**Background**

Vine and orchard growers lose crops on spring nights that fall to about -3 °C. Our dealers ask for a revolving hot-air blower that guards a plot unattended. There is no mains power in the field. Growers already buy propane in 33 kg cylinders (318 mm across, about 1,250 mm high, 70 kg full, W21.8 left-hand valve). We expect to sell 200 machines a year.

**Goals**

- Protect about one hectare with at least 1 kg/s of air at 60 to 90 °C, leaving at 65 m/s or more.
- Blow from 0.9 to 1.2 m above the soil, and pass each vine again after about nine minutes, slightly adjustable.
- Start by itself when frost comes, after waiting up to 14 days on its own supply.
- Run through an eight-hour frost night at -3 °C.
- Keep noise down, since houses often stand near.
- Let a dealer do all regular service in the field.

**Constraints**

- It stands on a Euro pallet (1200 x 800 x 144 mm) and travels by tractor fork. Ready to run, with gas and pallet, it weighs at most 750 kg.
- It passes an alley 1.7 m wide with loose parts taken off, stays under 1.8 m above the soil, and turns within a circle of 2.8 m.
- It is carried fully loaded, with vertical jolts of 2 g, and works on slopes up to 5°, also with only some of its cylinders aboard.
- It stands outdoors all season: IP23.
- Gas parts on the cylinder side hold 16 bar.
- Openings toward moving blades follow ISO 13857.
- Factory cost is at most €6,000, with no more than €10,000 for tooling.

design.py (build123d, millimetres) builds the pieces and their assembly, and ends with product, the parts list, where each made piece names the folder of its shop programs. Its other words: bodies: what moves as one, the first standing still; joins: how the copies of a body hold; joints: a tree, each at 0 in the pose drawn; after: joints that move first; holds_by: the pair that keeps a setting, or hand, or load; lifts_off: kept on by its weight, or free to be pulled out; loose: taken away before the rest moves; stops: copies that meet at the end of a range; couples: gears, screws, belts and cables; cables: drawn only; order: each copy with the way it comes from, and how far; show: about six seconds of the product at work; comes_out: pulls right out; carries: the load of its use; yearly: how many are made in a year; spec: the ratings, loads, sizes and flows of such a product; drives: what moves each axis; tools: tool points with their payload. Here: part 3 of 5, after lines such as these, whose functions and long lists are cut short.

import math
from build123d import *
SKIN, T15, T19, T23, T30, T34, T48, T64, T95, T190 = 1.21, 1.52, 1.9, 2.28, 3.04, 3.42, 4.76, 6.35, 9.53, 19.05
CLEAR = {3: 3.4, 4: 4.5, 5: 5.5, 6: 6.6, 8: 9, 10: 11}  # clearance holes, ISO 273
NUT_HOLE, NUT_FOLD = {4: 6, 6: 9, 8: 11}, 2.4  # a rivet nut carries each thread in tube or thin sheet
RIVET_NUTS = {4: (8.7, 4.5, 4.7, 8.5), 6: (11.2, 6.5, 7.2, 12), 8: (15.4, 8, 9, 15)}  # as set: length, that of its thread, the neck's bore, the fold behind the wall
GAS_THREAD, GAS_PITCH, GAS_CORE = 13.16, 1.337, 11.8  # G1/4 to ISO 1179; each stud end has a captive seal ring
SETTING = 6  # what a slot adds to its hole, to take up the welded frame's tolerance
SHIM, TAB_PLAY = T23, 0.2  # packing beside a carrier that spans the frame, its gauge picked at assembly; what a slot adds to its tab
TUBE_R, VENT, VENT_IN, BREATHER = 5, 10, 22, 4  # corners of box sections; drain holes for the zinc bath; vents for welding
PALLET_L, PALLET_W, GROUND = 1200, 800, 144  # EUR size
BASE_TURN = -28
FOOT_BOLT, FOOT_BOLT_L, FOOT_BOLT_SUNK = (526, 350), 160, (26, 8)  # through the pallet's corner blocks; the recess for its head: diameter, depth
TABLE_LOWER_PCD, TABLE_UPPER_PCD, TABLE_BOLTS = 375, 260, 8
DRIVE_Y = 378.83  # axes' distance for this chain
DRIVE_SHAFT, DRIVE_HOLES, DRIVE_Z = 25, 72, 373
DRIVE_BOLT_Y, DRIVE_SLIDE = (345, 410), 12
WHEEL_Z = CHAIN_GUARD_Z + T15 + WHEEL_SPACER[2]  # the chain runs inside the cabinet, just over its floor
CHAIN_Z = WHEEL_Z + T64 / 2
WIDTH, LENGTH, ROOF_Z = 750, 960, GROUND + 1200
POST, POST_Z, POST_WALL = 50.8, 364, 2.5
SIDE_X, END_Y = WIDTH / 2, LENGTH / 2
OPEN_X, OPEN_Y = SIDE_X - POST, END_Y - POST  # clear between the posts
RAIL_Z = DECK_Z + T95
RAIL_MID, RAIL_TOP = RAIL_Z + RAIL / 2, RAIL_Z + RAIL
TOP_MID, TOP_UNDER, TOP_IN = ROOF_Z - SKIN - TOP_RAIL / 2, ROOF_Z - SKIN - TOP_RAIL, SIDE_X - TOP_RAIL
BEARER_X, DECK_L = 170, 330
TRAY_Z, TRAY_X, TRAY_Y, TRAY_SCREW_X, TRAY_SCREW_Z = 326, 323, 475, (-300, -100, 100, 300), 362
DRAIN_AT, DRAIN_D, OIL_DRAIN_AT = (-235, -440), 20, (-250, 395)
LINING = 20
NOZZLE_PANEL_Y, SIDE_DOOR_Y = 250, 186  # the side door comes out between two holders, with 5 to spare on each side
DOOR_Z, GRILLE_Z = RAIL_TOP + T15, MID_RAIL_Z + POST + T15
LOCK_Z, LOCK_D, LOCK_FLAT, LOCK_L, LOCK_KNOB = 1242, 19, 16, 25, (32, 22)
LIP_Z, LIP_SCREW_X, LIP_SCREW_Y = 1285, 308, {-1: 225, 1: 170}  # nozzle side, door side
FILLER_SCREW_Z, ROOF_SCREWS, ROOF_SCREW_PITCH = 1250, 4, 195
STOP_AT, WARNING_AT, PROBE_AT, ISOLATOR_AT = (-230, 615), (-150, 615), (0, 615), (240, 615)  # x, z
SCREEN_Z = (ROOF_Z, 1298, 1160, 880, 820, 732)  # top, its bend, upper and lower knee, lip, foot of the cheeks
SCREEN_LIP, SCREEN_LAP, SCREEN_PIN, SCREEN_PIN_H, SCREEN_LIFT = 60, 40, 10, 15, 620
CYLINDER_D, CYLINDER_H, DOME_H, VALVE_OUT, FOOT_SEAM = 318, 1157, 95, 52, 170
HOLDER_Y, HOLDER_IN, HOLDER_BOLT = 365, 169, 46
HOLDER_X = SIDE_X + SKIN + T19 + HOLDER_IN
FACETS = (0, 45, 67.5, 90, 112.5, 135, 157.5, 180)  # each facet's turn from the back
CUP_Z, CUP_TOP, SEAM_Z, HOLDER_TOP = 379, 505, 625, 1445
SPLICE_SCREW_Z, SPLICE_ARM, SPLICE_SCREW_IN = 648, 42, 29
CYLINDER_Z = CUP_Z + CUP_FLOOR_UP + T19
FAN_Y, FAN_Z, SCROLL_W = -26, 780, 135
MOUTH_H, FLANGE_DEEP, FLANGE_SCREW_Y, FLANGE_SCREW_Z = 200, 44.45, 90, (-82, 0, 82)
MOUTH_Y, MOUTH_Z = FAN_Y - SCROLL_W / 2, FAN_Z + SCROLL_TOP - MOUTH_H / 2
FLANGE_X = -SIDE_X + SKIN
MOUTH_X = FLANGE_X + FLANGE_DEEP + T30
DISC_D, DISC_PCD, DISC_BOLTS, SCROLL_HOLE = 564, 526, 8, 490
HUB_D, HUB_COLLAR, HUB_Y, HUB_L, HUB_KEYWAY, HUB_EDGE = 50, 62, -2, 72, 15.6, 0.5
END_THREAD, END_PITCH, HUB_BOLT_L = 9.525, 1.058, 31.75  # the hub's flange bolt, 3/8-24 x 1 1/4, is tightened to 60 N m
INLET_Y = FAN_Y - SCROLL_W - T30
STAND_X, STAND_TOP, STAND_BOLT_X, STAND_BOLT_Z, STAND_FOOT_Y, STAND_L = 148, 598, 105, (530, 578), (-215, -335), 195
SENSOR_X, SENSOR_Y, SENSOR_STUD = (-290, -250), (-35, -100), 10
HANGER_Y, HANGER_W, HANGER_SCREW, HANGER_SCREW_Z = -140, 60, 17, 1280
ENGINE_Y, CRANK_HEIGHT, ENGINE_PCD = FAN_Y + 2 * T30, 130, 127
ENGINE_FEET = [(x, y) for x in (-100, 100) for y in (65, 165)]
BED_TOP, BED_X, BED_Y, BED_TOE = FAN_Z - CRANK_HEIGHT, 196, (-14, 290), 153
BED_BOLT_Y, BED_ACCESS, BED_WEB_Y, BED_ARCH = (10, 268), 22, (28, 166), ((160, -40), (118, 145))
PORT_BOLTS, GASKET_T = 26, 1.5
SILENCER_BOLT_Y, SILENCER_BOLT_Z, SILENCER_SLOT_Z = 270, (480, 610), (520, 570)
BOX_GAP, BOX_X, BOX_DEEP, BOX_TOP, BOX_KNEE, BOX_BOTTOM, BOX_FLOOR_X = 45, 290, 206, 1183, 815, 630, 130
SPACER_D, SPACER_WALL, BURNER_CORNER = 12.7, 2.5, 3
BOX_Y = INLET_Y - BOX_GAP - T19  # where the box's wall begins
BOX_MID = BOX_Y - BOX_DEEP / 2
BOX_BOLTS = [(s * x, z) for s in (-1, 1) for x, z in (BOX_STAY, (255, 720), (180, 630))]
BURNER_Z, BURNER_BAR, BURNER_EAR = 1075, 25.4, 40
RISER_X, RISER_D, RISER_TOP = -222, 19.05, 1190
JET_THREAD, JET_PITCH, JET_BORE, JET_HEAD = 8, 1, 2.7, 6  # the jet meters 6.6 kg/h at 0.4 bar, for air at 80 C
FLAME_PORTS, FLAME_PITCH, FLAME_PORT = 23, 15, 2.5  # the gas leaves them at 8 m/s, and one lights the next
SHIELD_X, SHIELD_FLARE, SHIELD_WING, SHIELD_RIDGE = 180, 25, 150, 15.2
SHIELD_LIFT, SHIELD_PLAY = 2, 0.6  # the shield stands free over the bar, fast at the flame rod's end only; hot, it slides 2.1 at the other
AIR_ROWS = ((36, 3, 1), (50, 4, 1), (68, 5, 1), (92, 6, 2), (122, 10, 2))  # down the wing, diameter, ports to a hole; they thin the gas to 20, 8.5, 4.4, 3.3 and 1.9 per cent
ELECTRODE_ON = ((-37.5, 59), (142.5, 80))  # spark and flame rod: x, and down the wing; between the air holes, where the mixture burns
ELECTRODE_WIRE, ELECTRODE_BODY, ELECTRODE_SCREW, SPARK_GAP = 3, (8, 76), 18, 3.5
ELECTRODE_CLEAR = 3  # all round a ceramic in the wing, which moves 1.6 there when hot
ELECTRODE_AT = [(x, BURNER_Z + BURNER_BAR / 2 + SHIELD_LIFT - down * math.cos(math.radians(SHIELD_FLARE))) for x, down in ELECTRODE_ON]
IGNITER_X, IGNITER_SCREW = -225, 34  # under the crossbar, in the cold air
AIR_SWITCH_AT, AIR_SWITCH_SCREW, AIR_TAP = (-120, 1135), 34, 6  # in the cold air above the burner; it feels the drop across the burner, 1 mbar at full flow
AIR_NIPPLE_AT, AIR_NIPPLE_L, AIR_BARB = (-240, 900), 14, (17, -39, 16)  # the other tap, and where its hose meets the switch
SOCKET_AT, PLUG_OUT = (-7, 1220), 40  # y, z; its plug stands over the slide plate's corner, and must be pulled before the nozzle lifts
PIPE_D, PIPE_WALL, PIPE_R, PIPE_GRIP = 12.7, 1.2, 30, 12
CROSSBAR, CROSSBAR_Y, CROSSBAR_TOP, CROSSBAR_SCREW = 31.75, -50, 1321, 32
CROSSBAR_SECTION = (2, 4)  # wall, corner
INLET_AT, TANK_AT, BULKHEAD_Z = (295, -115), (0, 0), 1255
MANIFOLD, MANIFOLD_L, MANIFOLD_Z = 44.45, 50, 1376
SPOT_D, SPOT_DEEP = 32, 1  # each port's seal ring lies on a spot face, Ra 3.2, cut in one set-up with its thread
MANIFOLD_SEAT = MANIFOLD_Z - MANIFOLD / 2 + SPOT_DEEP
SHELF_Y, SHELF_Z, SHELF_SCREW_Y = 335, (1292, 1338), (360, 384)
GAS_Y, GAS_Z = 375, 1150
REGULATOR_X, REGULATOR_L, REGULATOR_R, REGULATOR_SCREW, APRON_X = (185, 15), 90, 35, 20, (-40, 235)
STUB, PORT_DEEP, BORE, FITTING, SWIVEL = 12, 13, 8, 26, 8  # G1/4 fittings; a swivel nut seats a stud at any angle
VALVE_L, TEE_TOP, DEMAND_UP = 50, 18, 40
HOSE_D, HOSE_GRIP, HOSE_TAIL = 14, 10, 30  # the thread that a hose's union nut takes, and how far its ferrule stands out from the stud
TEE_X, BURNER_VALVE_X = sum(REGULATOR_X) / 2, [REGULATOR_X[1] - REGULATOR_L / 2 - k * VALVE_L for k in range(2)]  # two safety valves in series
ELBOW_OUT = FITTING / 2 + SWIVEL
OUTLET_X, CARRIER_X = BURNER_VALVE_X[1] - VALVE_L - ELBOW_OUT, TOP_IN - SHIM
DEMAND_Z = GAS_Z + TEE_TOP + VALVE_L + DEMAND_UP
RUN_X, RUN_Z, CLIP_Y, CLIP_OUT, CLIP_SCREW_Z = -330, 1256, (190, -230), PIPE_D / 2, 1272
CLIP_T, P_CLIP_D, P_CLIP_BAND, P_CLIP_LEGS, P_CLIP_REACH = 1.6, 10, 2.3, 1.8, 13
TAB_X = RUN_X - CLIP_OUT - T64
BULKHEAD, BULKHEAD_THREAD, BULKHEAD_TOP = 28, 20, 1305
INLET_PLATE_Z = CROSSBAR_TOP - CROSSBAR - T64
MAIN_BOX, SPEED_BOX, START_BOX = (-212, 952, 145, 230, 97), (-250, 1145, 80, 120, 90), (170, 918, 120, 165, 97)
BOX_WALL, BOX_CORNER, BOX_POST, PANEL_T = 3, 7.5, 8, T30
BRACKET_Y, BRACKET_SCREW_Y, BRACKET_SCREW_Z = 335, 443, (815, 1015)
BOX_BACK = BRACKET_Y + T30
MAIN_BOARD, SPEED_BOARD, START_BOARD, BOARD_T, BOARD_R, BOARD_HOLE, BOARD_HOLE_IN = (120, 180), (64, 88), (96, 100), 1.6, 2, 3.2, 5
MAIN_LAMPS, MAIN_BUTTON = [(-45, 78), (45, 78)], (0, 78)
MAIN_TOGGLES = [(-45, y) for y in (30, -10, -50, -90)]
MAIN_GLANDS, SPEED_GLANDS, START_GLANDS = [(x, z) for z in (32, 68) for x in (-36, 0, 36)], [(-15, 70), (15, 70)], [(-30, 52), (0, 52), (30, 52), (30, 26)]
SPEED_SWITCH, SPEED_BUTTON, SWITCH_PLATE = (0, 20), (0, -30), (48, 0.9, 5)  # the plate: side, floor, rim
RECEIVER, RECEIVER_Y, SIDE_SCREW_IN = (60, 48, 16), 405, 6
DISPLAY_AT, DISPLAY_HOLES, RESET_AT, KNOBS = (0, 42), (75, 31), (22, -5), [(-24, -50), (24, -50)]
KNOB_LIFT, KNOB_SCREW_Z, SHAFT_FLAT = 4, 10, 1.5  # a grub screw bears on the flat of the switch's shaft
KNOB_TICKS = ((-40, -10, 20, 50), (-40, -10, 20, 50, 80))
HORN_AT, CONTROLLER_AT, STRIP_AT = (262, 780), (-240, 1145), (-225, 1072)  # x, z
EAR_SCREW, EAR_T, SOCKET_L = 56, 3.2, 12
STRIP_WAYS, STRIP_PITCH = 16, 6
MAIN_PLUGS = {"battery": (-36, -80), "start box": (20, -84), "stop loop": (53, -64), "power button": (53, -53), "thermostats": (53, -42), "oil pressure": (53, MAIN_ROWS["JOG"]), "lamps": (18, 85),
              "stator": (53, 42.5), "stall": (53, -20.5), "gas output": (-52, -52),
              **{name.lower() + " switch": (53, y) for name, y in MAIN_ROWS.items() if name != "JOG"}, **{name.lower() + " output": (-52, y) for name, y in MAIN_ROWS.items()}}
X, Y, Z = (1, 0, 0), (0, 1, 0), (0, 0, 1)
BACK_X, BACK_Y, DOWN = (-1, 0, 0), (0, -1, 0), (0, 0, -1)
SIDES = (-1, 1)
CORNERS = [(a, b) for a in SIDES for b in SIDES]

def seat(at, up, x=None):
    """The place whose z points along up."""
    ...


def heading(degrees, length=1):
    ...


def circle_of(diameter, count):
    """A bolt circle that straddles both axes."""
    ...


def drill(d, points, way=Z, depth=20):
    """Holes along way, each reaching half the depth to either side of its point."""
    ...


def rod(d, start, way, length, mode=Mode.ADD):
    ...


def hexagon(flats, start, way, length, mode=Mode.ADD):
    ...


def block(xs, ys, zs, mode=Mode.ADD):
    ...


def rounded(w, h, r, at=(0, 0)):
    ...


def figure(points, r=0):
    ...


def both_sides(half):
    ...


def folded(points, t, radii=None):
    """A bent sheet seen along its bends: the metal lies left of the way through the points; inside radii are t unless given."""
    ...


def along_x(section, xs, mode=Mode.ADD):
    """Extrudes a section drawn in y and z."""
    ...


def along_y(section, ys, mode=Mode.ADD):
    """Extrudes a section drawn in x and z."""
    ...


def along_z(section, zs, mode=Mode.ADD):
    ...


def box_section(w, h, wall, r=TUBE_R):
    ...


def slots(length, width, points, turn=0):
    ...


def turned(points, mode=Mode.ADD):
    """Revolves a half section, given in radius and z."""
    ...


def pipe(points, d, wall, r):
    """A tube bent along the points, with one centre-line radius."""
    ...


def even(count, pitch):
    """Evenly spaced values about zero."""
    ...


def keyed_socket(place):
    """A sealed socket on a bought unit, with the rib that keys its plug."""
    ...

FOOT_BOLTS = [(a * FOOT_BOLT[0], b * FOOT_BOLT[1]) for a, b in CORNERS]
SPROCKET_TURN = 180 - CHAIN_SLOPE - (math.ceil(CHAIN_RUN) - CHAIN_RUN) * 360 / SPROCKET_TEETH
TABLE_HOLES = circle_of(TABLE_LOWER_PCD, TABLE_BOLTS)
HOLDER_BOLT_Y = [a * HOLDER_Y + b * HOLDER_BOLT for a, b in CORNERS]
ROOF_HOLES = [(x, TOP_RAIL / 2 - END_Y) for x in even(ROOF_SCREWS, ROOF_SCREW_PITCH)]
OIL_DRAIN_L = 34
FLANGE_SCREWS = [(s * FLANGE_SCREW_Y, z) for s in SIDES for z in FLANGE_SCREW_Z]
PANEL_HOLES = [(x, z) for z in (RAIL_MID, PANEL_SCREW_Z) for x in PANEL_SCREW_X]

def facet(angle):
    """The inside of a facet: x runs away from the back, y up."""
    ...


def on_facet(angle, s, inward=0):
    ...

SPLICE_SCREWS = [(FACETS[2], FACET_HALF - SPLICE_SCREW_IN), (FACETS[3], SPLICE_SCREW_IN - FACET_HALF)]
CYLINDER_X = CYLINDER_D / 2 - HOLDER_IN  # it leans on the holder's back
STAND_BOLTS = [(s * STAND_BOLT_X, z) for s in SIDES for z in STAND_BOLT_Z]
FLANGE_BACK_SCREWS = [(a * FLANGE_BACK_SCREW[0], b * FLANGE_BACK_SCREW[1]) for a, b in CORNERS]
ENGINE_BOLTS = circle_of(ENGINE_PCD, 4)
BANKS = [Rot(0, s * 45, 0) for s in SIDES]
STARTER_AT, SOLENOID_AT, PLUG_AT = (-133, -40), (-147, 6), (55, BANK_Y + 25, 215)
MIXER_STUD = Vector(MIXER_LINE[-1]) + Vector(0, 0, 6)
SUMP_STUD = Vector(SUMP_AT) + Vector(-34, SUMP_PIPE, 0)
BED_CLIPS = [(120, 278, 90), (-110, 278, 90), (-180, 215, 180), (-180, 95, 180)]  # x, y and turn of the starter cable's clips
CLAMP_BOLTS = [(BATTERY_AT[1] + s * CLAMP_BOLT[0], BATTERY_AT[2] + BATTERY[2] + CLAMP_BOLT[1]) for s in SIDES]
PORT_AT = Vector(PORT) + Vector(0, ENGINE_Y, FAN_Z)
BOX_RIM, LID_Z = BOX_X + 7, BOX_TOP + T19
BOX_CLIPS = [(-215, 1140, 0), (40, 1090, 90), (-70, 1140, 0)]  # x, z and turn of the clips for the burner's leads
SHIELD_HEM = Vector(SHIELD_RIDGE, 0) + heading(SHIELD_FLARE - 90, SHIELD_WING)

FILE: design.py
def air_holes(taken):
    """The rows in one wing, but for the holes within a pitch of the places taken."""
    with BuildSketch() as holes:
        for down, d, ports in AIR_ROWS:
            with Locations(*[(x, down) for x in even(FLAME_PORTS, FLAME_PITCH)[::ports] if all(math.dist((x, down), at) > FLAME_PITCH for at in taken)]):
                Circle(d / 2)
    return holes.sketch


def make_flame_shield():
    """A trough over the bar, open downstream; the flame stands in its lee, on the air that the rows of holes let in."""
    flare, wide = heading(SHIELD_FLARE), ELECTRODE_BODY[0] + 2 * ELECTRODE_CLEAR
    front, back = [Plane(origin=(0, s * SHIELD_RIDGE, 0), x_dir=(s, 0, 0), z_dir=(0, s * flare.X, flare.Y)) for s in SIDES]
    slant = SKIN * flare.Y / flare.X  # how far a level ceramic runs down the wing within its thickness
    ceramics = [(-x, down + slant / 2) for x, down in ELECTRODE_ON]
    with BuildPart() as shield:
        along_x(folded(both_sides([tuple(SHIELD_HEM)[:2], (SHIELD_RIDGE, 0)])[::-1], SKIN), (-SHIELD_X, SHIELD_X))
        extrude(front * slots(wide / flare.X + slant, wide, ceramics, 90), 3, both=True, mode=Mode.SUBTRACT)
        for wing, taken in ((front, ceramics), (back, [])):  # the gap round a ceramic stands for the air holes next to it
            extrude(wing * air_holes(taken), 3, both=True, mode=Mode.SUBTRACT)
    return shield.part


def make_shield_cheek():  # closes an end of the trough, and carries it on the bar
    with BuildPart() as cheek:
        along_x(figure(both_sides([(SHIELD_HEM.X + 5, SHIELD_HEM.Y), (SHIELD_RIDGE + 3, 6)]), 2), (0, SKIN))
        along_x(rounded(BURNER_BAR + SHIELD_PLAY, BURNER_BAR + SHIELD_PLAY, BURNER_CORNER, (0, -SHIELD_LIFT - (BURNER_BAR + SHIELD_PLAY) / 2)), (0, SKIN), Mode.SUBTRACT)
    return cheek.part


def make_gas_jet():
    with BuildPart() as jet:
        hexagon(9, (0, 0, 0), Z, JET_HEAD)
        rod(JET_THREAD, (0, 0, 0), DOWN, JET_THREAD)
        rod(4.5, (0, 0, 3), DOWN, JET_THREAD + 3, Mode.SUBTRACT)
        drill(JET_BORE, [(0, 0, 3)])
    return jet.part


def make_electrode():
    with BuildPart() as electrode:
        along_z(slots(2 * ELECTRODE_SCREW + 12, 18, [(0, 0)]), (0, T15))
        rod(ELECTRODE_BODY[0], (0, 0, 18), DOWN, 18 + ELECTRODE_BODY[1])  # the ceramic goes through the trough's wing
        rod(ELECTRODE_WIRE, (0, 0, 26), DOWN, 26 + T19 + BOX_DEEP / 2 + ELECTRODE_WIRE)  # ends under the row of ports
        drill(CLEAR[4], [(s * ELECTRODE_SCREW, 0, 0) for s in SIDES])
    return electrode.part


def eared_case(w, h, high, screw):
    """A case along y with a screw ear at each end."""
    with BuildPart() as case:
        along_z(rounded(w, h, 4), (0, high))
        fillet(case.faces().sort_by(Axis.Z)[-1].edges(), 1.5)
        along_z(rounded(16, 2 * screw + 12, 4), (0, EAR_T))
        drill(CLEAR[4], [(0, s * screw, 0) for s in SIDES])
    return case.part


def make_igniter():
    return eared_case(44, 2 * IGNITER_SCREW - 14, 34, IGNITER_SCREW)


def make_air_switch():
    with BuildPart() as switch:
        add(eared_case(54, 2 * AIR_SWITCH_SCREW - 14, 28, AIR_SWITCH_SCREW))
        rod(AIR_TAP, (0, 0, 0), DOWN, 8)
        rod(3, (0, 0, 4), DOWN, 12, Mode.SUBTRACT)
        rod(5, AIR_BARB, Y, 14)
        keyed_socket(seat((-27, 0, 14), BACK_X, Y))
    return switch.part


def make_air_nipple():
    with BuildPart() as nipple:
        rod(4, (0, 0, 0), DOWN, SENSOR_STUD)
        hexagon(8, (0, 0, 0), Z, 4)
        rod(5, (0, 0, 0), Z, AIR_NIPPLE_L)
        drill(2, [(0, 0, 0)], depth=2 * AIR_NIPPLE_L)
    return nipple.part


def make_burner_controller():
    return eared_case(60, 2 * EAR_SCREW - 14, 42, EAR_SCREW)


def make_terminal_strip():
    with BuildPart() as strip:
        add(eared_case(26, 2 * EAR_SCREW - 14, 18, EAR_SCREW))
        with Locations(*[(0, y, 18) for y in even(STRIP_WAYS - 1, STRIP_PITCH)]):
            Box(26, 1.5, 16, mode=Mode.SUBTRACT)
        drill(3.5, [(s * 6, y, 18) for y in even(STRIP_WAYS, STRIP_PITCH) for s in SIDES], depth=8)
    return strip.part


def make_thermostat():
    with BuildPart() as sensor:
        rod(4, (0, 0, 0), DOWN, SENSOR_STUD)
        hexagon(17, (0, 0, 0), Z, 4)
        rod(16, (0, 0, 4), Z, 10)
        for s in SIDES:
            block((s * 4.6, s * 5.4), (-3.15, 3.15), (14, 24))
    return sensor.part


def make_heat_probe():
    with BuildPart() as sensor:
        rod(2.5, (0, 0, 0), DOWN, 60)
        rod(4, (0, 0, 0), DOWN, SENSOR_STUD)
        hexagon(8, (0, 0, 0), Z, 6)
        rod(5, (0, 0, 6), Z, 18)
    return sensor.part


# ---------------------------------------------------------------- Gas train; every thread is G1/4
def stub(at, way):
    rod(GAS_THREAD, at, way, STUB)


def swivel(at, way):
    """A stud end that its own nut draws onto its seat, so that the fitting keeps any angle and one length."""
    stub(at, way)
    hexagon(22, at, -Vector(way), SWIVEL - 1)
    rod(16, at, -Vector(way), SWIVEL)


def port(at, way, d=GAS_THREAD):
    """A tapped port or a pipe's socket that opens toward way."""
    rod(d, at, -Vector(way), PORT_DEEP if d == GAS_THREAD else PIPE_GRIP, Mode.SUBTRACT)


def passage(start, end):
    way = Vector(end) - Vector(start)
    rod(BORE, start, way, way.length, Mode.SUBTRACT)


def union_nut(at, way):
    """A cutting ring's nut, and the socket that takes the pipe."""
    hexagon(22, at, way, PIPE_GRIP + 4)
    port(Vector(at) + Vector(way) * (PIPE_GRIP + 4), way, PIPE_D)
    passage(Vector(at) - Vector(way) * 16, Vector(at) + Vector(way) * 5)


MANIFOLD_PORTS = [(Vector(way) * ((MANIFOLD_L if way[1] else MANIFOLD) / 2 - SPOT_DEEP), way) for way in (BACK_Y, BACK_X, Z, Y, DOWN)]


def make_manifold():
    with BuildPart() as manifold:
        Box(MANIFOLD, MANIFOLD_L, MANIFOLD)
        for way in (Y, Z):
            drill(GAS_CORE, [(0, 0, 0)], way, MANIFOLD_L)
        rod(GAS_CORE, (0, 0, 0), BACK_X, MANIFOLD, Mode.SUBTRACT)
        for at, way in MANIFOLD_PORTS:
            rod(SPOT_D, at, way, SPOT_DEEP, Mode.SUBTRACT)
            port(at, way)
    return manifold.part


HOSE_END_L = 46


def make_check_valve():
    with BuildPart() as valve:
        stub((0, 0, 0), DOWN)
        hexagon(19, (0, 0, 0), Z, 18)
        rod(17, (0, 0, 18), Z, HOSE_END_L - 18)
        passage((0, 0, -STUB), (0, 0, HOSE_END_L))
    return valve.part


def make_roof_nipple():
    with BuildPart() as nipple:
        stub((0, 0, 0), DOWN)
        rod(19, (0, 0, 0), Z, ROOF_Z - BULKHEAD_TOP)
        hexagon(27, (0, 0, ROOF_Z - BULKHEAD_TOP), Z, MANIFOLD_SEAT - ROOF_Z)
        stub((0, 0, MANIFOLD_SEAT - BULKHEAD_TOP), Z)
        passage((0, 0, -STUB), (0, 0, 80))
    return nipple.part


def make_tank_plug():
    with BuildPart() as plug:
        stub((0, 0, 0), DOWN)
        rod(19, (0, 0, 0), Z, ROOF_Z - BULKHEAD_TOP)
        hexagon(27, (0, 0, ROOF_Z - BULKHEAD_TOP), Z, 8)
    return plug.part


def bulkhead(ways):
    """The neck is long enough for a spanner between the union nuts and the plate."""
    top, under = BULKHEAD_TOP - BULKHEAD_Z, INLET_PLATE_Z - BULKHEAD_Z
    with BuildPart() as fitting:
        along_z(rounded(BULKHEAD, BULKHEAD, 3), (-BULKHEAD / 2, under))
        rod(BULKHEAD_THREAD, (0, 0, 0), Z, top)
        for way in ways:
            union_nut(Vector(way) * BULKHEAD / 2, way)
        port((0, 0, top), Z)
        passage((0, 0, -4), (0, 0, top))
    return fitting.part


def make_bulkhead_tee():
    return bulkhead([BACK_X, Y])


def make_bulkhead_elbow():
    return bulkhead([BACK_Y])


def make_elbow_union():
    with BuildPart() as elbow:
        along_z(rounded(FITTING, FITTING, 3), (-FITTING / 2, FITTING / 2))
        swivel((-ELBOW_OUT, 0, 0), BACK_X)
        union_nut((0, 0, FITTING / 2), Z)
        passage((0, 0, 0), (-ELBOW_OUT - STUB, 0, 0))
    return elbow.part


def make_straight_union():
    with BuildPart() as union:
        stub((0, 0, 0), DOWN)
        hexagon(19, (0, 0, 0), Z, 8)
        union_nut((0, 0, 8), Z)
        passage((0, 0, -STUB), (0, 0, 8))  # tapped for the jet
    return union.part


FILTER_L = INLET_AT[0] - ELBOW_OUT - REGULATOR_X[0] - REGULATOR_L / 2


def make_gas_filter():
    """From its outlet face."""
    with BuildPart() as body:
        along_x(rounded(36, 36, 6), (SWIVEL, FILTER_L))
        rod(34, ((SWIVEL + FILTER_L) / 2, 0, -18), DOWN, 45)
        fillet(body.faces().sort_by(Axis.Z)[0].edges(), 10)
        swivel((0, 0, 0), BACK_X)
        port((FILTER_L, 0, 0), X)
        passage((-STUB, 0, 0), (FILTER_L, 0, 0))
    return body.part


APRON_Y = SHELF_Y + T48 - GAS_Y


def make_regulator():
    end = REGULATOR_L / 2
    with BuildPart() as regulator:
        revolve(figure([(0, -16), (REGULATOR_R - 4, -16), (REGULATOR_R - 4, 12), (REGULATOR_R + 2, 12), (REGULATOR_R + 2, 20), (REGULATOR_R - 6, 20), (16, 36), (16, 58), (0, 58)]), Axis.Y)
        hexagon(24, (0, 58, 0), Y, 12)  # the setting's cap
        for turn in range(0, 360, 60):  # ribs on the bonnet
            extrude(Rot(0, turn, 0) * figure([(14, 19), (REGULATOR_R - 2, 19), (REGULATOR_R - 2, 22), (14, 44)]), 1, both=True)
        hexagon(24, (-end, 0, 0), X, REGULATOR_L)
        rod(22, (0, 0, 0), Z, REGULATOR_R)
        along_y(slots(2 * REGULATOR_SCREW + 16, 18, [(0, 0)]), (APRON_Y, -16))
        for s in SIDES:
            port((s * end, 0, 0), (s, 0, 0))
            rod(6, (s * REGULATOR_SCREW, APRON_Y, 0), Y, 12, Mode.SUBTRACT)
        port((0, 0, REGULATOR_R), Z)
        passage((-end, 0, 0), (end, 0, 0))
        passage((0, 0, 0), (0, 0, REGULATOR_R))
    return regulator.part


def make_gauge():
    with BuildPart() as gauge:
        stub((0, 0, 0), DOWN)
        along_z(rounded(14, 14, 1), (0, 14))
        rod(50, (0, -10, 36), Y, 28)
        rod(45, (0, 16, 36), Y, 2, Mode.SUBTRACT)
        rod(4, (0, 0, -STUB), Z, 16, Mode.SUBTRACT)
    return gauge.part


TEE_END = (REGULATOR_X[0] - REGULATOR_X[1] - REGULATOR_L) / 2


def make_gas_tee():
    with BuildPart() as tee:
        along_y(rounded(36, 2 * TEE_TOP, 2), (-14, 14))
        rod(16, (-TEE_END, 0, 0), X, 2 * TEE_END)
        for s in SIDES:
            swivel((s * TEE_END, 0, 0), (s, 0, 0))
        port((0, 0, TEE_TOP), Z)
        passage((-TEE_END - STUB, 0, 0), (TEE_END + STUB, 0, 0))
        passage((0, 0, 0), (0, 0, TEE_TOP))
    return tee.part


COIL_Z = (SWIVEL + VALVE_L) / 2


def make_gas_valve():
    """The gas goes along z; the coil stands toward +y."""
    with BuildPart() as valve:
        along_z(rounded(28, 28, 4), (SWIVEL, VALVE_L))
        swivel((0, 0, 0), DOWN)
        rod(16, (0, 14, COIL_Z), Y, 44)
        rod(36, (0, 18, COIL_Z), Y, 34)
        block((-28, 0), (24, 46), (COIL_Z - 11, COIL_Z + 11))  # its plug
        port((0, 0, VALVE_L), Z)
        passage((0, 0, -STUB), (0, 0, VALVE_L))
    return valve.part


DEMAND_STUD = APRON_Y - 10  # behind the shelf


def make_demand_regulator():
    with BuildPart() as regulator:
        rod(62, (0, -16, DEMAND_UP), Y, 32)
        chamfer(regulator.faces().sort_by(Axis.Y)[-1].edges(), 6)
        rod(16, (0, 0, 0), Z, 12)
        swivel((0, 0, 0), DOWN)
        rod(12, (0, DEMAND_STUD, DEMAND_UP), Y, -DEMAND_STUD)
        stub((0, DEMAND_STUD, DEMAND_UP), BACK_Y)
        passage((0, 0, -STUB), (0, 0, DEMAND_UP))
        passage((0, DEMAND_STUD - STUB, DEMAND_UP), (0, 4, DEMAND_UP))
    return regulator.part


def make_hose_end():
    """From the end of the stud that its union nut draws it onto; the ferrule is crimped on the hose. The cone is drawn flat"""
    with BuildPart() as end:
        hexagon(19, (0, 0, -HOSE_GRIP), Z, HOSE_GRIP + 4)
        rod(17, (0, 0, 0), Z, HOSE_TAIL)
        rod(GAS_THREAD, (0, 0, 0), DOWN, HOSE_GRIP, Mode.SUBTRACT)
        passage((0, 0, 0), (0, 0, HOSE_TAIL))
    return end.part

def make_gas_shelf():
    """Spans the top rails; its web lies at y = 0."""
    reach = SHELF_SCREW_Y[1] + 12 - SHELF_Y
    with BuildPart() as shelf:
        along_z(folded([(-CARRIER_X, reach), (-CARRIER_X, 0), (CARRIER_X, 0), (CARRIER_X, reach)], T48), SHELF_Z)
        along_y(rounded(APRON_X[1] - APRON_X[0], SHELF_Z[1] - GAS_Z + 20, 10, (sum(APRON_X) / 2, (SHELF_Z[1] + GAS_Z - 20) / 2)), (0, T48))
        drill(CLEAR[6], [(a * CARRIER_X, y - SHELF_Y, TOP_MID) for a in SIDES for y in SHELF_SCREW_Y], X)
        along_y(slots(CLEAR[6] + SETTING, CLEAR[6], [(x + s * REGULATOR_SCREW, GAS_Z) for x in REGULATOR_X for s in SIDES]), (0, T48), Mode.SUBTRACT)
        drill(30, [(TEE_X, 0, DEMAND_Z)], Y)
    return shelf.part


CROSSBAR_Z = CROSSBAR_TOP - CROSSBAR / 2


def make_crossbar():
    with BuildPart() as tube:
        along_x(box_section(CROSSBAR, CROSSBAR, *CROSSBAR_SECTION), (T30 - CARRIER_X, CARRIER_X - T30))
        drill(BREATHER, [(-TOP_IN / 2, 0, -CROSSBAR / 2)], depth=10)
        drill(NUT_HOLE[4], [(IGNITER_X + s * IGNITER_SCREW, 0, -CROSSBAR / 2) for s in SIDES], depth=10)
    return tube.part


def make_crossbar_end():
    with BuildPart() as plate:
        along_x(rounded(2 * CROSSBAR_SCREW + 24, 54, 6, (0, 4)), (-T30, 0))
        drill(CLEAR[6], [(0, s * CROSSBAR_SCREW, TOP_MID - CROSSBAR_Z) for s in SIDES], X)
    return plate.part


def make_packing_shim():
    """Drops over a started screw, and clears its rivet nut's head."""
    with BuildPart() as shim:
        along_z(rounded(22, 30, 3), (0, SHIM))
        along_z(slots(50, 11, [(0, -19.5)], 90), (0, SHIM), Mode.SUBTRACT)
    return shim.part


def make_inlet_plate():
    """Reaches from its hole toward +y, under the crossbar."""
    with BuildPart() as plate:
        along_z(rounded(50, 102, 8, (0, 26)), (0, T64))
        drill(BULKHEAD_THREAD + 0.5, [(0, 0, 0)])
    return plate.part


INTO_BULKHEAD, INTO_ELBOW = BULKHEAD / 2 + 4, GAS_Z + FITTING / 2 + 4
LINK_LINE = [(INLET_AT[0] - INTO_BULKHEAD, INLET_AT[1], BULKHEAD_Z), (TANK_AT[0], INLET_AT[1], BULKHEAD_Z), (TANK_AT[0], TANK_AT[1] - INTO_BULKHEAD, BULKHEAD_Z)]
FEED_LINE = [(INLET_AT[0], INLET_AT[1] + INTO_BULKHEAD, BULKHEAD_Z), (INLET_AT[0], GAS_Y, BULKHEAD_Z), (INLET_AT[0], GAS_Y, INTO_ELBOW)]
BURNER_LINE = [(OUTLET_X, GAS_Y, INTO_ELBOW), (OUTLET_X, GAS_Y, RUN_Z), (RUN_X, GAS_Y, RUN_Z), (RUN_X, BOX_MID, RUN_Z), (RISER_X, BOX_MID, RUN_Z), (RISER_X, BOX_MID, RISER_TOP + 12)]


def make_link_pipe():
    return pipe(LINK_LINE, PIPE_D, PIPE_WALL, PIPE_R)


def make_feed_pipe():
    return pipe(FEED_LINE, PIPE_D, PIPE_WALL, PIPE_R)


def make_burner_pipe():
    return pipe(BURNER_LINE, PIPE_D, PIPE_WALL, PIPE_R)


def make_pipe_clip():
    """About the pipe, which runs along y; its foot lies toward -x."""
    screw = CLIP_SCREW_Z - RUN_Z
    with BuildPart() as clip:
        rod(PIPE_D + 2 * CLIP_T, (0, -7, 0), Y, 14)
        block((-PIPE_D, 0), (-7, 7), (-PIPE_D, PIPE_D), Mode.SUBTRACT)
        block((-CLIP_OUT, 0), (-7, 7), (CLIP_OUT, CLIP_OUT + CLIP_T))
        block((-CLIP_OUT, CLIP_T - CLIP_OUT), (-7, 7), (CLIP_OUT, screw + 6))
        drill(PIPE_D, [(0, 0, 0)], Y)
        drill(CLEAR[5], [(-CLIP_OUT, 0, screw)], X)
    return clip.part


P_CLIP_R = P_CLIP_D / 2 + P_CLIP_BAND


def make_cable_clip():  # band and rubber are drawn as one
    """From the screw's seat; the leads run along y above it."""
    with BuildPart() as clip:
        rod(2 * P_CLIP_R, (P_CLIP_R, -6, P_CLIP_REACH), Y, 12)
        block((0, P_CLIP_LEGS), (-6, 6), (-6, P_CLIP_REACH))
        drill(P_CLIP_D, [(P_CLIP_R, 0, P_CLIP_REACH)], Y)
        drill(5.3, [(0, 0, 0)], X)
    return clip.part


# ---------------------------------------------------------------- Control boxes: the back lies on z = 0, and y is up
def box_screws(size):
    return [(0, s * (size[3] / 2 - 24)) for s in SIDES]


def panel_screws(size):
    """At the corners and, on the two long boxes, in the middle of each side."""
    middle = [] if size == SPEED_BOX else [(s * (size[2] / 2 - SIDE_SCREW_IN), 0) for s in SIDES]
    return [(a * (size[2] / 2 - BOX_CORNER), b * (size[3] / 2 - BOX_CORNER)) for a, b in CORNERS] + middle


def board_holes(board):
    rows = 3 if board == MAIN_BOARD else 2
    return [(x, y) for x in even(2, board[0] - 2 * BOARD_HOLE_IN) for y in even(rows, (board[1] - 2 * BOARD_HOLE_IN) / (rows - 1))]


def gland_seats(size, glands):
    """In the bottom wall; the speed box, which sits close above the main box, has them in its side."""
    return [seat((-size[2] / 2, s, z), BACK_X) if size == SPEED_BOX else seat((s, -size[3] / 2, z), BACK_Y) for s, z in glands]


def enclosure(size, board, glands):
    w, h, deep = size[2:]
    with BuildPart() as case:
        along_z(rounded(w, h, BOX_CORNER), (0, deep))
        along_z(rounded(w - 2 * BOX_WALL, h - 2 * BOX_WALL, BOX_CORNER - BOX_WALL), (BOX_WALL, deep), Mode.SUBTRACT)
        for x, y in panel_screws(size):
            rod(11 if y else 10, (x, y, 0), Z, deep)
            rod(4, (x, y, deep), DOWN, 12, Mode.SUBTRACT)
        for x, y in board_holes(board):
            rod(7, (x, y, BOX_WALL), Z, BOX_POST)
            rod(3, (x, y, BOX_WALL + 1), Z, BOX_POST, Mode.SUBTRACT)
        drill(CLEAR[4], box_screws(size))
        with Locations(*gland_seats(size, glands)):
            Cylinder(16.3 / 2, 2 * BOX_WALL, mode=Mode.SUBTRACT)
    return case.part


def make_main_box():
    return enclosure(MAIN_BOX, MAIN_BOARD, MAIN_GLANDS)


def make_speed_box():
    return enclosure(SPEED_BOX, SPEED_BOARD, SPEED_GLANDS)


def make_start_box():
    return enclosure(START_BOX, START_BOARD, START_GLANDS)


def front_panel(size):
    along_z(rounded(*size[2:4], BOX_CORNER), (0, PANEL_T))
    drill(CLEAR[4], panel_screws(size))


def make_main_panel():
    with BuildPart() as panel:
        front_panel(MAIN_BOX)
        drill(22.3, MAIN_LAMPS + [MAIN_BUTTON])
        drill(12.2, MAIN_TOGGLES)
    return panel.part


def make_speed_panel():
    with BuildPart() as panel:
        front_panel(SPEED_BOX)
        drill(10.2, [SPEED_SWITCH])
        drill(22.3, [SPEED_BUTTON])
    return panel.part


DISPLAY_SCREWS = [(DISPLAY_AT[0] + a * DISPLAY_HOLES[0] / 2, DISPLAY_AT[1] + b * DISPLAY_HOLES[1] / 2) for a, b in CORNERS]
TICKS = [[Vector(knob) + heading(90 - a, r) for r in (15, 18.5)] for knob, angles in zip(KNOBS, KNOB_TICKS) for a in angles]


def make_start_panel():
    with BuildPart() as panel:
        front_panel(START_BOX)
        along_z(rounded(65, 16, 1, DISPLAY_AT), (0, PANEL_T), Mode.SUBTRACT)
        drill(3, DISPLAY_SCREWS)
        drill(16.2, [RESET_AT])
        drill(10.2, KNOBS)
        for inner, outer in TICKS:  # engraved
            with Locations(seat((inner + outer) / 2 + Vector(0, 0, PANEL_T), Z, outer - inner)):
                Box((outer - inner).length, 0.2, 0.6, mode=Mode.SUBTRACT)
    return panel.part


def bare_board(size):
    with BuildPart() as board:
        along_z(rounded(*size, BOARD_R), (0, BOARD_T))
        drill(BOARD_HOLE, board_holes(size))
    return board.part


def make_relay_board():
    with BuildPart() as board:
        add(bare_board(MAIN_BOARD))
        drill(3, [Vector(MAIN_PLUGS["battery"]) + Vector(s * 6.17, -3.02) for s in SIDES])  # pegs of the Mega-Fit socket
    return board.part


def make_speed_board():
    return bare_board(SPEED_BOARD)


def make_start_board():
    return bare_board(START_BOARD)


def box_bracket(side, inner, zs, boxes):
    """Screwed to the inside of a rear post; its web lies at y = 0."""
    line = [(side * OPEN_X, BRACKET_SCREW_Y + 13 - BRACKET_Y), (side * OPEN_X, 0), (inner, 0)]
    along_z(folded(line[::-side], T30), zs)
    drill(CLEAR[6], [(side * OPEN_X, BRACKET_SCREW_Y - BRACKET_Y, z) for z in BRACKET_SCREW_Z], X)
    drill(NUT_HOLE[4], [(size[0] - x, 0, size[1] + z) for size in boxes for x, z in box_screws(size)], Y)


def make_left_bracket():
    with BuildPart() as bracket:
        box_bracket(-1, MAIN_BOX[0] + MAIN_BOX[2] / 2, (795, 1210), [MAIN_BOX, SPEED_BOX])
        block((-OPEN_X, 15 - OPEN_X), (0, END_Y), (BRACKET_SCREW_Z[1] + 35, ROOF_Z), Mode.SUBTRACT)
        along_y(rounded(100, 200, 6, (CONTROLLER_AT[0] + EAR_SCREW + 58, STRIP_AT[1] + 123)), (0, T30), Mode.SUBTRACT)  # passes the gas train's elbow
        drill(NUT_HOLE[4], [(x + s * EAR_SCREW, 0, z) for x, z in (CONTROLLER_AT, STRIP_AT) for s in SIDES], Y)
    return bracket.part


def make_right_bracket():
    with BuildPart() as bracket:
        box_bracket(1, START_BOX[0] - START_BOX[2] / 2, (750, 1035), [START_BOX])
        drill(NUT_HOLE[6], [(HORN_AT[0], 0, HORN_AT[1])], Y)
    return bracket.part


# ---------------------------------------------------------------- Switches and lamps: z = 0 is the face of the panel that they bear on
def fronted(thread_d, behind, head, socket=False):
    """Goes in from the front; head is the half section of what shows."""
    body = behind - SOCKET_L * socket
    with BuildPart() as unit:
        turned([(0, -body), (thread_d / 2 - 1.5, -body), (thread_d / 2 - 1.5, -14), (thread_d / 2, -14), (thread_d / 2, 0), *head, (0, head[-1][1])])
        if socket:
            keyed_socket(seat((0, 0, -body), DOWN, X))
    return unit.part


def make_signal_lamp():
    return fronted(22, 42, [(14.5, 0), (14.5, 4), (12, 5), (11, 11), (8, 13)], socket=True)


def make_push_button():
    return fronted(22, 42, [(15, 0), (15, 11), (14, 12), (12, 12), (12, 15), (11, 16)])


def make_emergency_stop():
    return fronted(22, 48, [(15, 0), (15, 12), (10, 12), (10, 20), (20, 22), (20, 30), (14, 35)], socket=True)


def make_reset_button():
    return fronted(16, 28, [(9, 0), (9, 8), (7, 8), (6.5, 10)])


def make_air_probe():
    return fronted(16, 20, [(11, 0), (11, 6), (7, 7), (7, 58), (5, 60)])


def make_isolator():
    with BuildPart() as switch:
        add(fronted(22, 45, [(17, 0), (17, 8), (9, 10), (9, 20)]))
        along_z(slots(48, 10, [(0, 0)], 90), (20, 36))  # its key
    return switch.part


def make_nozzle_socket():
    """So flat that the slide plate passes it once the plug is out."""
    with BuildPart() as socket:
        add(fronted(16, 22, [(9.5, 0), (9.5, 2)]))
        rod(11, (0, 0, 2), DOWN, 12, Mode.SUBTRACT)
    return socket.part


def make_nozzle_plug():
    with BuildPart() as plug:
        turned([(0, -9.5), (5, -9.5), (5.45, -9), (5.45, 2), (9.5, 2), (9.5, 18), (7.5, 18), (7.5, 30), (4, 38), (0, 38)])
    return plug.part


def make_gland():
    with BuildPart() as gland:
        rod(16, (0, 0, 0), DOWN, 10)
        hexagon(20, (0, 0, 0), Z, 5)
        rod(16, (0, 0, 5), Z, 4)
        hexagon(19, (0, 0, 9), Z, 9)
        rod(16, (0, 0, 18), Z, 4)
        drill(8, [(0, 0, 0)], depth=50)
    return gland.part


def make_toggle_switch():
    """Goes in from behind, like the rotary switch."""
    with BuildPart() as switch:
        block((-8.75, 8.75), (-14.5, 14.5), (-20, 0))
        rod(12, (0, 0, 0), Z, 11)
        rod(5, (0, 0, 9), (0, 0.2, 1), 16)
    return switch.part


def make_rotary_switch():
    with BuildPart() as switch:
        rod(26, (0, 0, 0), DOWN, 14.5)
        rod(10, (0, 0, 0), Z, 7)
        rod(6, (0, 0, 7), Z, 11)
        block((-4, 4), (SHAFT_FLAT, 4), (9, 18), Mode.SUBTRACT)
    return switch.part


def make_knob():
    with BuildPart() as knob:
        turned([(8.5, 0), (13.5, 0), (13.5, 2), (10, 5), (9.5, 17), (8.5, 18), (0, 18), (0, 15), (3.025, 15), (3.025, 5), (8.5, 5)])
        rod(3, (0, 0, KNOB_SCREW_Z), Y, 12, Mode.SUBTRACT)
        along_x(figure([(9.5, 4.8), (13.5, 1.4), (14, 1.4), (14, 6), (9.5, 6)]), (-0.4, 0.4), Mode.SUBTRACT)  # its pointer
        with Locations((0, 0, 12)):
            with PolarLocations(10.2, 18):
                Cylinder(0.8, 12, mode=Mode.SUBTRACT)
    return knob.part


def make_switch_plate():
    side, floor, rim = SWITCH_PLATE
    with BuildPart() as plate:
        along_z(rounded(side, side, 3), (0, rim))
        along_z(rounded(side - 6, side - 6, 1), (floor, rim), Mode.SUBTRACT)
        drill(10.2, [(0, 0, 0)])
    return plate.part


def make_receiver():
    with BuildPart() as receiver:
        along_z(rounded(*RECEIVER[:2], 4), (0, RECEIVER[2]))
        chamfer(receiver.faces().sort_by(Axis.Z)[-1].edges(), 2)
    return receiver.part


DISPLAY_BACK = 6.9


def make_display():
    with BuildPart() as display:  # LCD module 1602, on spacers
        block((-40, 40), (-18, 18), (-DISPLAY_BACK, BOARD_T - DISPLAY_BACK))
        block((-34.5, 34.5), (-12, 12), (-DISPLAY_BACK, 0))
        for x, y in DISPLAY_SCREWS:
            rod(5, (x - DISPLAY_AT[0], y - DISPLAY_AT[1], 0), DOWN, DISPLAY_BACK)
            drill(3.2, [(x - DISPLAY_AT[0], y - DISPLAY_AT[1], 0)])
    return display.part


def make_horn():
    with BuildPart() as horn:
        turned([(0, -12), (3, -12), (3, 0), (10, 0), (10, 10), (26, 12), (28, 28), (42, 32), (42, 40), (30, 46), (12, 46), (12, 50), (0, 50)])
    return horn.part


def make_lock_barrel():
    with BuildPart() as lock:
        rod(LOCK_D, (0, 0, 0), DOWN, LOCK_L)
        block((-LOCK_FLAT / 2, LOCK_FLAT / 2), (-LOCK_D, LOCK_D), (-LOCK_L, 0), Mode.INTERSECT)
        turned([(0, 0), (11.5, 0), (11.5, 1), (9.5, 2.5), (0, 2.5)])
        turned([(0, 3), (7.05, 3), (7.05, 0), (6.05, 0), (6.05, -LOCK_L), (0, -LOCK_L)], Mode.SUBTRACT)
    return lock.part


def make_lock_plug():
    with BuildPart() as plug:
        r, high = LOCK_KNOB[0] / 2, LOCK_KNOB[1]
        turned([(0, high), (r - 3, high), (r, high - 3), (r, high - 10), (10, high - 14), (10, 3), (7, 3), (7, 0), (6, 0), (6, -LOCK_L - 0.3), (0, -LOCK_L - 0.3)])  # its knob is the door's handle
        block((-3, 3), (-3, 3), (-LOCK_L - 2.1, -LOCK_L))  # the square that turns the cam
        block((-0.8, 0.8), (-4, 4), (high - 8, high), Mode.SUBTRACT)
        rod(4, (0, 0, -LOCK_L - 3), Z, 10, Mode.SUBTRACT)
    return plug.part


def make_lock_cam():  # shut, it ends so near the top rail that the door cannot be lifted off
    with BuildPart() as cam:
        along_z(slots(58, 16, [(0, 21)], 90), (-2, 0))
        block((-3.05, 3.05), (-3.05, 3.05), (-2, 0), Mode.SUBTRACT)
    return cam.part


# ---------------------------------------------------------------- Screws and nuts: z = 0 bears on the work
FLANGE_HEADS = {6: (10, 6.6, 14.2, 1.1), 8: (13, 8.1, 18, 1.2), 10: (15, 9.2, 22.3, 1.5), END_THREAD: (14.3, 8.6, 20.6, 1.5)}  # DIN 6921, the last IFI 111: flats, height, flange, its edge
ROUND_HEADS = {3: (5.6, 2.4), 4: (8, 3.1), 5: (9.5, 3.7), 6: (10.5, 3.3), 8: (14, 4.4)}  # ISO 7045 to M5, then ISO 7380


def flange_head(d, high):
    flats, _, flange, edge = FLANGE_HEADS[d]
    turned([(0, 0), (flange / 2, 0), (flange / 2, edge), (flats / 2 - 0.5, 2 * edge), (0, 2 * edge)])
    hexagon(flats, (0, 0, 0), Z, high)


def make_flange_bolt(d, length):
    with BuildPart() as bolt:
        flange_head(d, FLANGE_HEADS[d][1])
        rod(d, (0, 0, 0), DOWN, length)
    return bolt.part


def make_round_head_screw(d, length):
    head, high = ROUND_HEADS[d]
    with BuildPart() as screw:
        turned([(0, -length), (d / 2, -length), (d / 2, 0), (head / 2, 0), (head / 2, 0.3 * high), (0.42 * head, 0.7 * high), (0.27 * head, high), (0, high)])
        if d > 5:
            hexagon(d / 2 + 1, (0, 0, high), DOWN, 0.7 * high, Mode.SUBTRACT)
        else:
            with Locations(*[Pos(0, 0, high) * Rot(0, 0, a) for a in (0, 90)]):
                Box(d, 0.2 * d, 1.2 * high, mode=Mode.SUBTRACT)
    return screw.part


def make_hub_bolt():
    return make_flange_bolt(END_THREAD, HUB_BOLT_L)


def make_carriage_bolt():  # its square neck, which bites into the wood, is left off
    with BuildPart() as bolt:
        turned([(0, 0), (12.3, 0), (12.3, 1.2), (8, 4), (0, 5.4)])
        rod(10, (0, 0, 0), DOWN, FOOT_BOLT_L)
    return bolt.part


def make_flange_nut():
    with BuildPart() as nut:
        flange_head(10, 10)
        drill(10, [(0, 0, 0)], depth=40)
    return nut.part


def grub_screw(d, length):
    with BuildPart() as screw:
        rod(d, (0, 0, 0), DOWN, length)
        hexagon(d / 2, (0, 0, 0), DOWN, length / 3, Mode.SUBTRACT)
    return screw.part


def make_set_screw():
    return grub_screw(6, 12)


def make_knob_screw():
    return grub_screw(3, 6)


def make_screen_pin():
    r = SCREEN_PIN / 2
    with BuildPart() as pin:
        turned([(0, -13), (3, -13), (3, 0), (r, 0), (r, SCREEN_PIN_H - 3), (r - 1.5, SCREEN_PIN_H), (0, SCREEN_PIN_H)])
        hexagon(4, (0, 0, SCREEN_PIN_H), DOWN, 4, Mode.SUBTRACT)
    return pin.part


def make_rivet_nut(d, wall):  # the reduced head, which stands 0.5 proud, is left off
    length, threaded, neck, fold = RIVET_NUTS[d]
    with BuildPart() as nut:
        rod(NUT_HOLE[d], (0, 0, 0), DOWN, length)
        rod(fold, (0, 0, -wall), DOWN, NUT_FOLD)
        drill(d, [(0, 0, 0)], depth=2 * length)
        rod(neck, (0, 0, threaded - length), Z, length, Mode.SUBTRACT)
    return nut.part


PANEL_NUTS = {10: (14, 2.5, 0.75), 12: (15, 3, 1), 16: (20, 4, 1.5), 19: (22, 3, 1), 20: (27, 6, 1.5), 22: (27, 5, 1.5)}  # flats, height, pitch


def make_panel_nut(d):
    with BuildPart() as nut:
        hexagon(PANEL_NUTS[d][0], (0, 0, 0), Z, PANEL_NUTS[d][1])
        drill(d, [(0, 0, 0)])
    return nut.part


# ---------------------------------------------------------------- Where things stand
BASE = Rot(0, 0, BASE_TURN)
DRIVE = Pos(0, DRIVE_Y, DRIVE_Z)
DRIVE_SHAFT_AT = DRIVE * Rot(0, 0, SPROCKET_TURN)
SPROCKET_AT = DRIVE_SHAFT_AT * Pos(0, 0, CHAIN_Z - DRIVE_Z)
FAN, ENGINE = Pos(0, FAN_Y, FAN_Z), Pos(0, ENGINE_Y, FAN_Z)
SHAFT = seat((0, FAN_Y + HUB_Y, FAN_Z), BACK_Y, X)
MOUTH = Pos(0, MOUTH_Y, MOUTH_Z)
FLANGE = MOUTH * seat((FLANGE_X + FLANGE_DEEP / 2, 0, 0), BACK_X, Z)
BURNER, LID = Pos(0, BOX_MID, BURNER_Z), Pos(0, BOX_MID, LID_Z)
IGNITER, HORN = seat((IGNITER_X, CROSSBAR_Y, CROSSBAR_TOP - CROSSBAR), DOWN, Y), seat((HORN_AT[0], BOX_BACK, HORN_AT[1]), Y)
CABLE_CLIPS = [Pos(RUN_X - CLIP_OUT + CLIP_T, y, CLIP_SCREW_Z) for y in CLIP_Y]
BOX_FACE = BOX_Y - BOX_DEEP - T19
ELECTRODES = [seat((x, BOX_FACE, z), BACK_Y, X) for x, z in ELECTRODE_AT]
AIR_SWITCH, AIR_NIPPLE = [seat((x, BOX_FACE, z), BACK_Y, X) for x, z in (AIR_SWITCH_AT, AIR_NIPPLE_AT)]
CLIP_SEATS = [Pos(x, y, BED_TOP) * Rot(0, 0, turn) for x, y, turn in BED_CLIPS] + [seat((x, BOX_FACE, z), BACK_Y, X) * Rot(0, 0, turn) for x, z, turn in BOX_CLIPS]
CABLE_CLIPS += [place * Rot(0, -90, 0) for place in CLIP_SEATS]
OIL_DRAIN = seat((*OIL_DRAIN_AT, TRAY_Z), DOWN)
PLUG_CAPS = [ENGINE * bank * seat((s * PLUG_AT[0], *PLUG_AT[1:]), (s, 0, 0)) for s, bank in zip(SIDES, BANKS)]
SHELF_SCREWS, CROSSBAR_SCREWS = [[(y, TOP_MID) for y in ys] for ys in (SHELF_SCREW_Y, [CROSSBAR_Y + s * CROSSBAR_SCREW for s in SIDES])]
MANIFOLD_AT = Pos(*INLET_AT, MANIFOLD_Z)
HOLDERS = [Pos(a * HOLDER_X, b * HOLDER_Y, CUP_Z) * Rot(0, 0, 90 - 90 * a) for a, b in CORNERS]
SHOULDERS = [holder * Pos(CYLINDER_X, 0, CYLINDER_Z - CUP_Z + CYLINDER_H) for holder in HOLDERS]
UNIONS = [shoulder * seat((-20, 0, VALVE_OUT), BACK_X) for shoulder in SHOULDERS]
FRONT_DOOR, SIDE_DOOR = Pos(0, -END_Y, DOOR_Z), Pos(SIDE_X, 0, DOOR_Z) * Rot(0, 0, 90)
GRILLE, NOZZLE_PANEL = Pos(0, END_Y, GRILLE_Z) * Rot(0, 0, 180), Pos(-SIDE_X, 0, DOOR_Z) * Rot(0, 0, -90)
CORNER_PANELS = [Pos(a * (SIDE_X + SKIN / 2), b * HOLDER_Y, RAIL_Z) * Rot(0, 0, 90 - 90 * b) for a, b in CORNERS]
CORNER_MATS = [Pos(a * (SIDE_X - LINING / 2), b * (OPEN_Y + door) / 2, (RAIL_TOP + TOP_UNDER) / 2) for a, door in zip(SIDES, (NOZZLE_PANEL_Y, SIDE_DOOR_Y)) for b in SIDES]
LOCKED = [FRONT_DOOR, SIDE_DOOR, GRILLE]
LOCKS = [door * seat((0, 0, LOCK_Z - door.position.Z), BACK_Y, X) for door in LOCKED]
SCREEN = Pos(0, END_Y, SCREEN_Z[-1])
BOX_SIZES, BOARDS = (MAIN_BOX, SPEED_BOX, START_BOX), (MAIN_BOARD, SPEED_BOARD, START_BOARD)
BOXES = [seat((size[0], BOX_BACK, size[1]), Y, BACK_X) for size in BOX_SIZES]
MAIN, SPEED, START = PANELS = [box * Pos(0, 0, size[4]) for box, size in zip(BOXES, BOX_SIZES)]
GLANDS = [[box * place for place in gland_seats(size, holes)] for box, size, holes in zip(BOXES, BOX_SIZES, (MAIN_GLANDS, SPEED_GLANDS, START_GLANDS))]
STOP, WARNING, PROBE, ISOLATOR = [seat((x, END_Y + T23, z), Y, BACK_X) for x, z in (STOP_AT, WARNING_AT, PROBE_AT, ISOLATOR_AT)]
SOCKET = seat((-SIDE_X, *SOCKET_AT), BACK_X)
CONTROLLER, STRIP = [seat((x, BRACKET_Y, z), BACK_Y, Z) for x, z in (CONTROLLER_AT, STRIP_AT)]
ROTARIES = [SPEED * Pos(*SPEED_SWITCH), START * Pos(*KNOBS[0]) * Rot(0, 0, -KNOB_TICKS[0][3]), START * Pos(*KNOBS[1]) * Rot(0, 0, -KNOB_TICKS[1][3])]
KNOB_SCREWS = [place * seat((0, SHAFT_FLAT + 6, KNOB_LIFT + KNOB_SCREW_Z), Y) for place in ROTARIES]
VALVES = [seat((x, GAS_Y, GAS_Z), BACK_X, Z) for x in BURNER_VALVE_X]
VALVES.insert(1, Pos(TEE_X, GAS_Y, GAS_Z + TEE_TOP))  # the second is the engine's
HOSE_ENDS = [stud * Pos(0, 0, STUB) for stud in (  # the engine's gas hose, then its oil hose
    seat((TEE_X, GAS_Y + DEMAND_STUD, DEMAND_Z), BACK_Y), ENGINE * Pos(MIXER_STUD), ENGINE * seat(SUMP_STUD, Y), OIL_DRAIN * seat((0, 0, STUB - OIL_DRAIN_L), DOWN))]
RECEIVER_AT = Pos(START_BOX[0], RECEIVER_Y, START_BOX[1] + START_BOX[3] / 2)


def behind(place, wall):
    return place * seat((0, 0, -wall), DOWN)


def flat(place, points, z):
    return [place * Pos(x, y, z) for x, y in points]


def sideways(x, points, outward=1, sides=SIDES):
    """On both sides of the cabinet, at y and z."""
    return [seat((s * x, y, z), (s * outward, 0, 0)) for s in sides for y, z in points]


def on_bearers(ys):
    return [Pos(s * BEARER_X, y, RAIL_TOP + T30) for s in SIDES for y in ys]


def endways(y, points, way):
    return [seat((x, y, z), way) for x, z in points]


def splice_screws(holder):
    return [holder * Rot(0, 0, turn) * seat(on_facet(angle, s, -T19) + Vector(0, 0, SPLICE_SCREW_Z - CUP_Z), -facet(angle).z_dir)
            for turn in (0, FACETS[2] + FACETS[3]) for angle, s in SPLICE_SCREWS]


def each(use, lists):
    return {f"{use} {k + 1}": places for k, places in enumerate(lists)}


SILENCER_BOLTS = [(SILENCER_BOLT_Y, z) for z in SILENCER_BOLT_Z]
LOW_BOLTS, HIGH_BOLTS = [[(y, z) for y in HOLDER_BOLT_Y] for z in (RAIL_MID, TOP_MID)]

# Every screw and nut, by kind and by what it holds. Flange bolts and nuts are serrated; every other screw goes in with thread lock.
FIXINGS = {
    "Carriage bolt M10x160": {"pallet": [BASE * seat((u, v, FOOT_BOLT_SUNK[1]), DOWN) for u, v in FOOT_BOLTS]},
    "Flange nut M10": {"feet": flat(BASE, FOOT_BOLTS, GROUND + T64)},
    "Bolt M10x50": {"turntable": flat(BASE, TABLE_HOLES, WHEEL_Z + T64)},
    "Bolt M10x25": {"deck": flat(Pos(), circle_of(TABLE_UPPER_PCD, TABLE_BOLTS), RAIL_Z)},
    "Bolt M8x20": {
        "stand feet": on_bearers(STAND_FOOT_Y), "bed": on_bearers(BED_BOLT_Y), "drive": on_bearers(DRIVE_BOLT_Y),
        "silencer": sideways(BED_X + T30, SILENCER_BOLTS, sides=[-1]),
        "exhaust": [seat(PORT_AT + Vector(-GASKET_T - T64, s * PORT_BOLTS), BACK_X) for s in SIDES]},
    "Bolt M8x16": {
        "gearbox": [behind(DRIVE * Pos(a * DRIVE_HOLES / 2, b * DRIVE_HOLES / 2), T30) for a, b in CORNERS],
        "engine feet": [behind(Pos(x, ENGINE_Y + y, BED_TOP), T30) for x, y in ENGINE_FEET],
        "disc": [FAN * place for place in endways(T30, ENGINE_BOLTS, BACK_Y)]},
    "Bolt M6x60": {"burner box": endways(BOX_Y, BOX_BOLTS, BACK_Y)},
    "Bolt M6x25": {"guides": [MOUTH * place for place in sideways(SIDE_X + T30 + 2 * T48, FLANGE_SCREWS, sides=[-1])]},
    "Bolt M6x20": {"shelf": sideways(CARRIER_X - T48, SHELF_SCREWS, -1), "crossbar": sideways(CARRIER_X - T30, CROSSBAR_SCREWS, -1)},
    "Bolt M6x16": {
        "scroll": [ENGINE * place for place in endways(0, circle_of(DISC_PCD, DISC_BOLTS), Y)],
        "stand": endways(INLET_Y - T30, STAND_BOLTS, BACK_Y),
        "mouth": [MOUTH * place for place in sideways(MOUTH_X, FLANGE_BACK_SCREWS, sides=[1])],
        "regulators": endways(SHELF_Y, [(x + s * REGULATOR_SCREW, GAS_Z) for x in REGULATOR_X for s in SIDES], BACK_Y),
        "brackets": sideways(OPEN_X - T30, [(BRACKET_SCREW_Y, z) for z in BRACKET_SCREW_Z], -1),
        "battery clamp": sideways(BED_X + T30, CLAMP_BOLTS, sides=[1])},
    "Bolt M6x10": {
        "tray": [seat((x, s * TRAY_Y, TRAY_SCREW_Z), (0, s, 0)) for s in SIDES for x in TRAY_SCREW_X],
        "hanger": [seat((TAB_X - T30, HANGER_Y + s * HANGER_SCREW, HANGER_SCREW_Z), BACK_X) for s in SIDES],
        "burner": sideways(BOX_X + T19, [(BOX_MID, BURNER_Z + s * BURNER_EAR) for s in SIDES])},
    "Button screw M8x20": {"upper holders": sideways(HOLDER_X - HOLDER_IN, HIGH_BOLTS), "lower holders": sideways(HOLDER_X - HOLDER_IN, LOW_BOLTS)},
    "Button screw M6x16": {
        "roof": endways(-END_Y - SKIN, [(s * LIP_SCREW_X, TOP_MID) for s in SIDES], BACK_Y)
        + [seat((a * (SIDE_X + SKIN), b * LIP_SCREW_Y[a], TOP_MID), (a, 0, 0)) for a, b in CORNERS],
        "roof top": flat(Pos(), ROOF_HOLES, ROOF_Z),
        "corner panels": sideways(SIDE_X + SKIN, [(s * (END_Y - POST / 2), FILLER_SCREW_Z) for s in SIDES]),
        "lower panel": endways(END_Y + T23, PANEL_HOLES, Y)},
    "Screw M5x10": {"clips": [place * seat((P_CLIP_LEGS, 0, 0), X) for place in CABLE_CLIPS[:2]]},
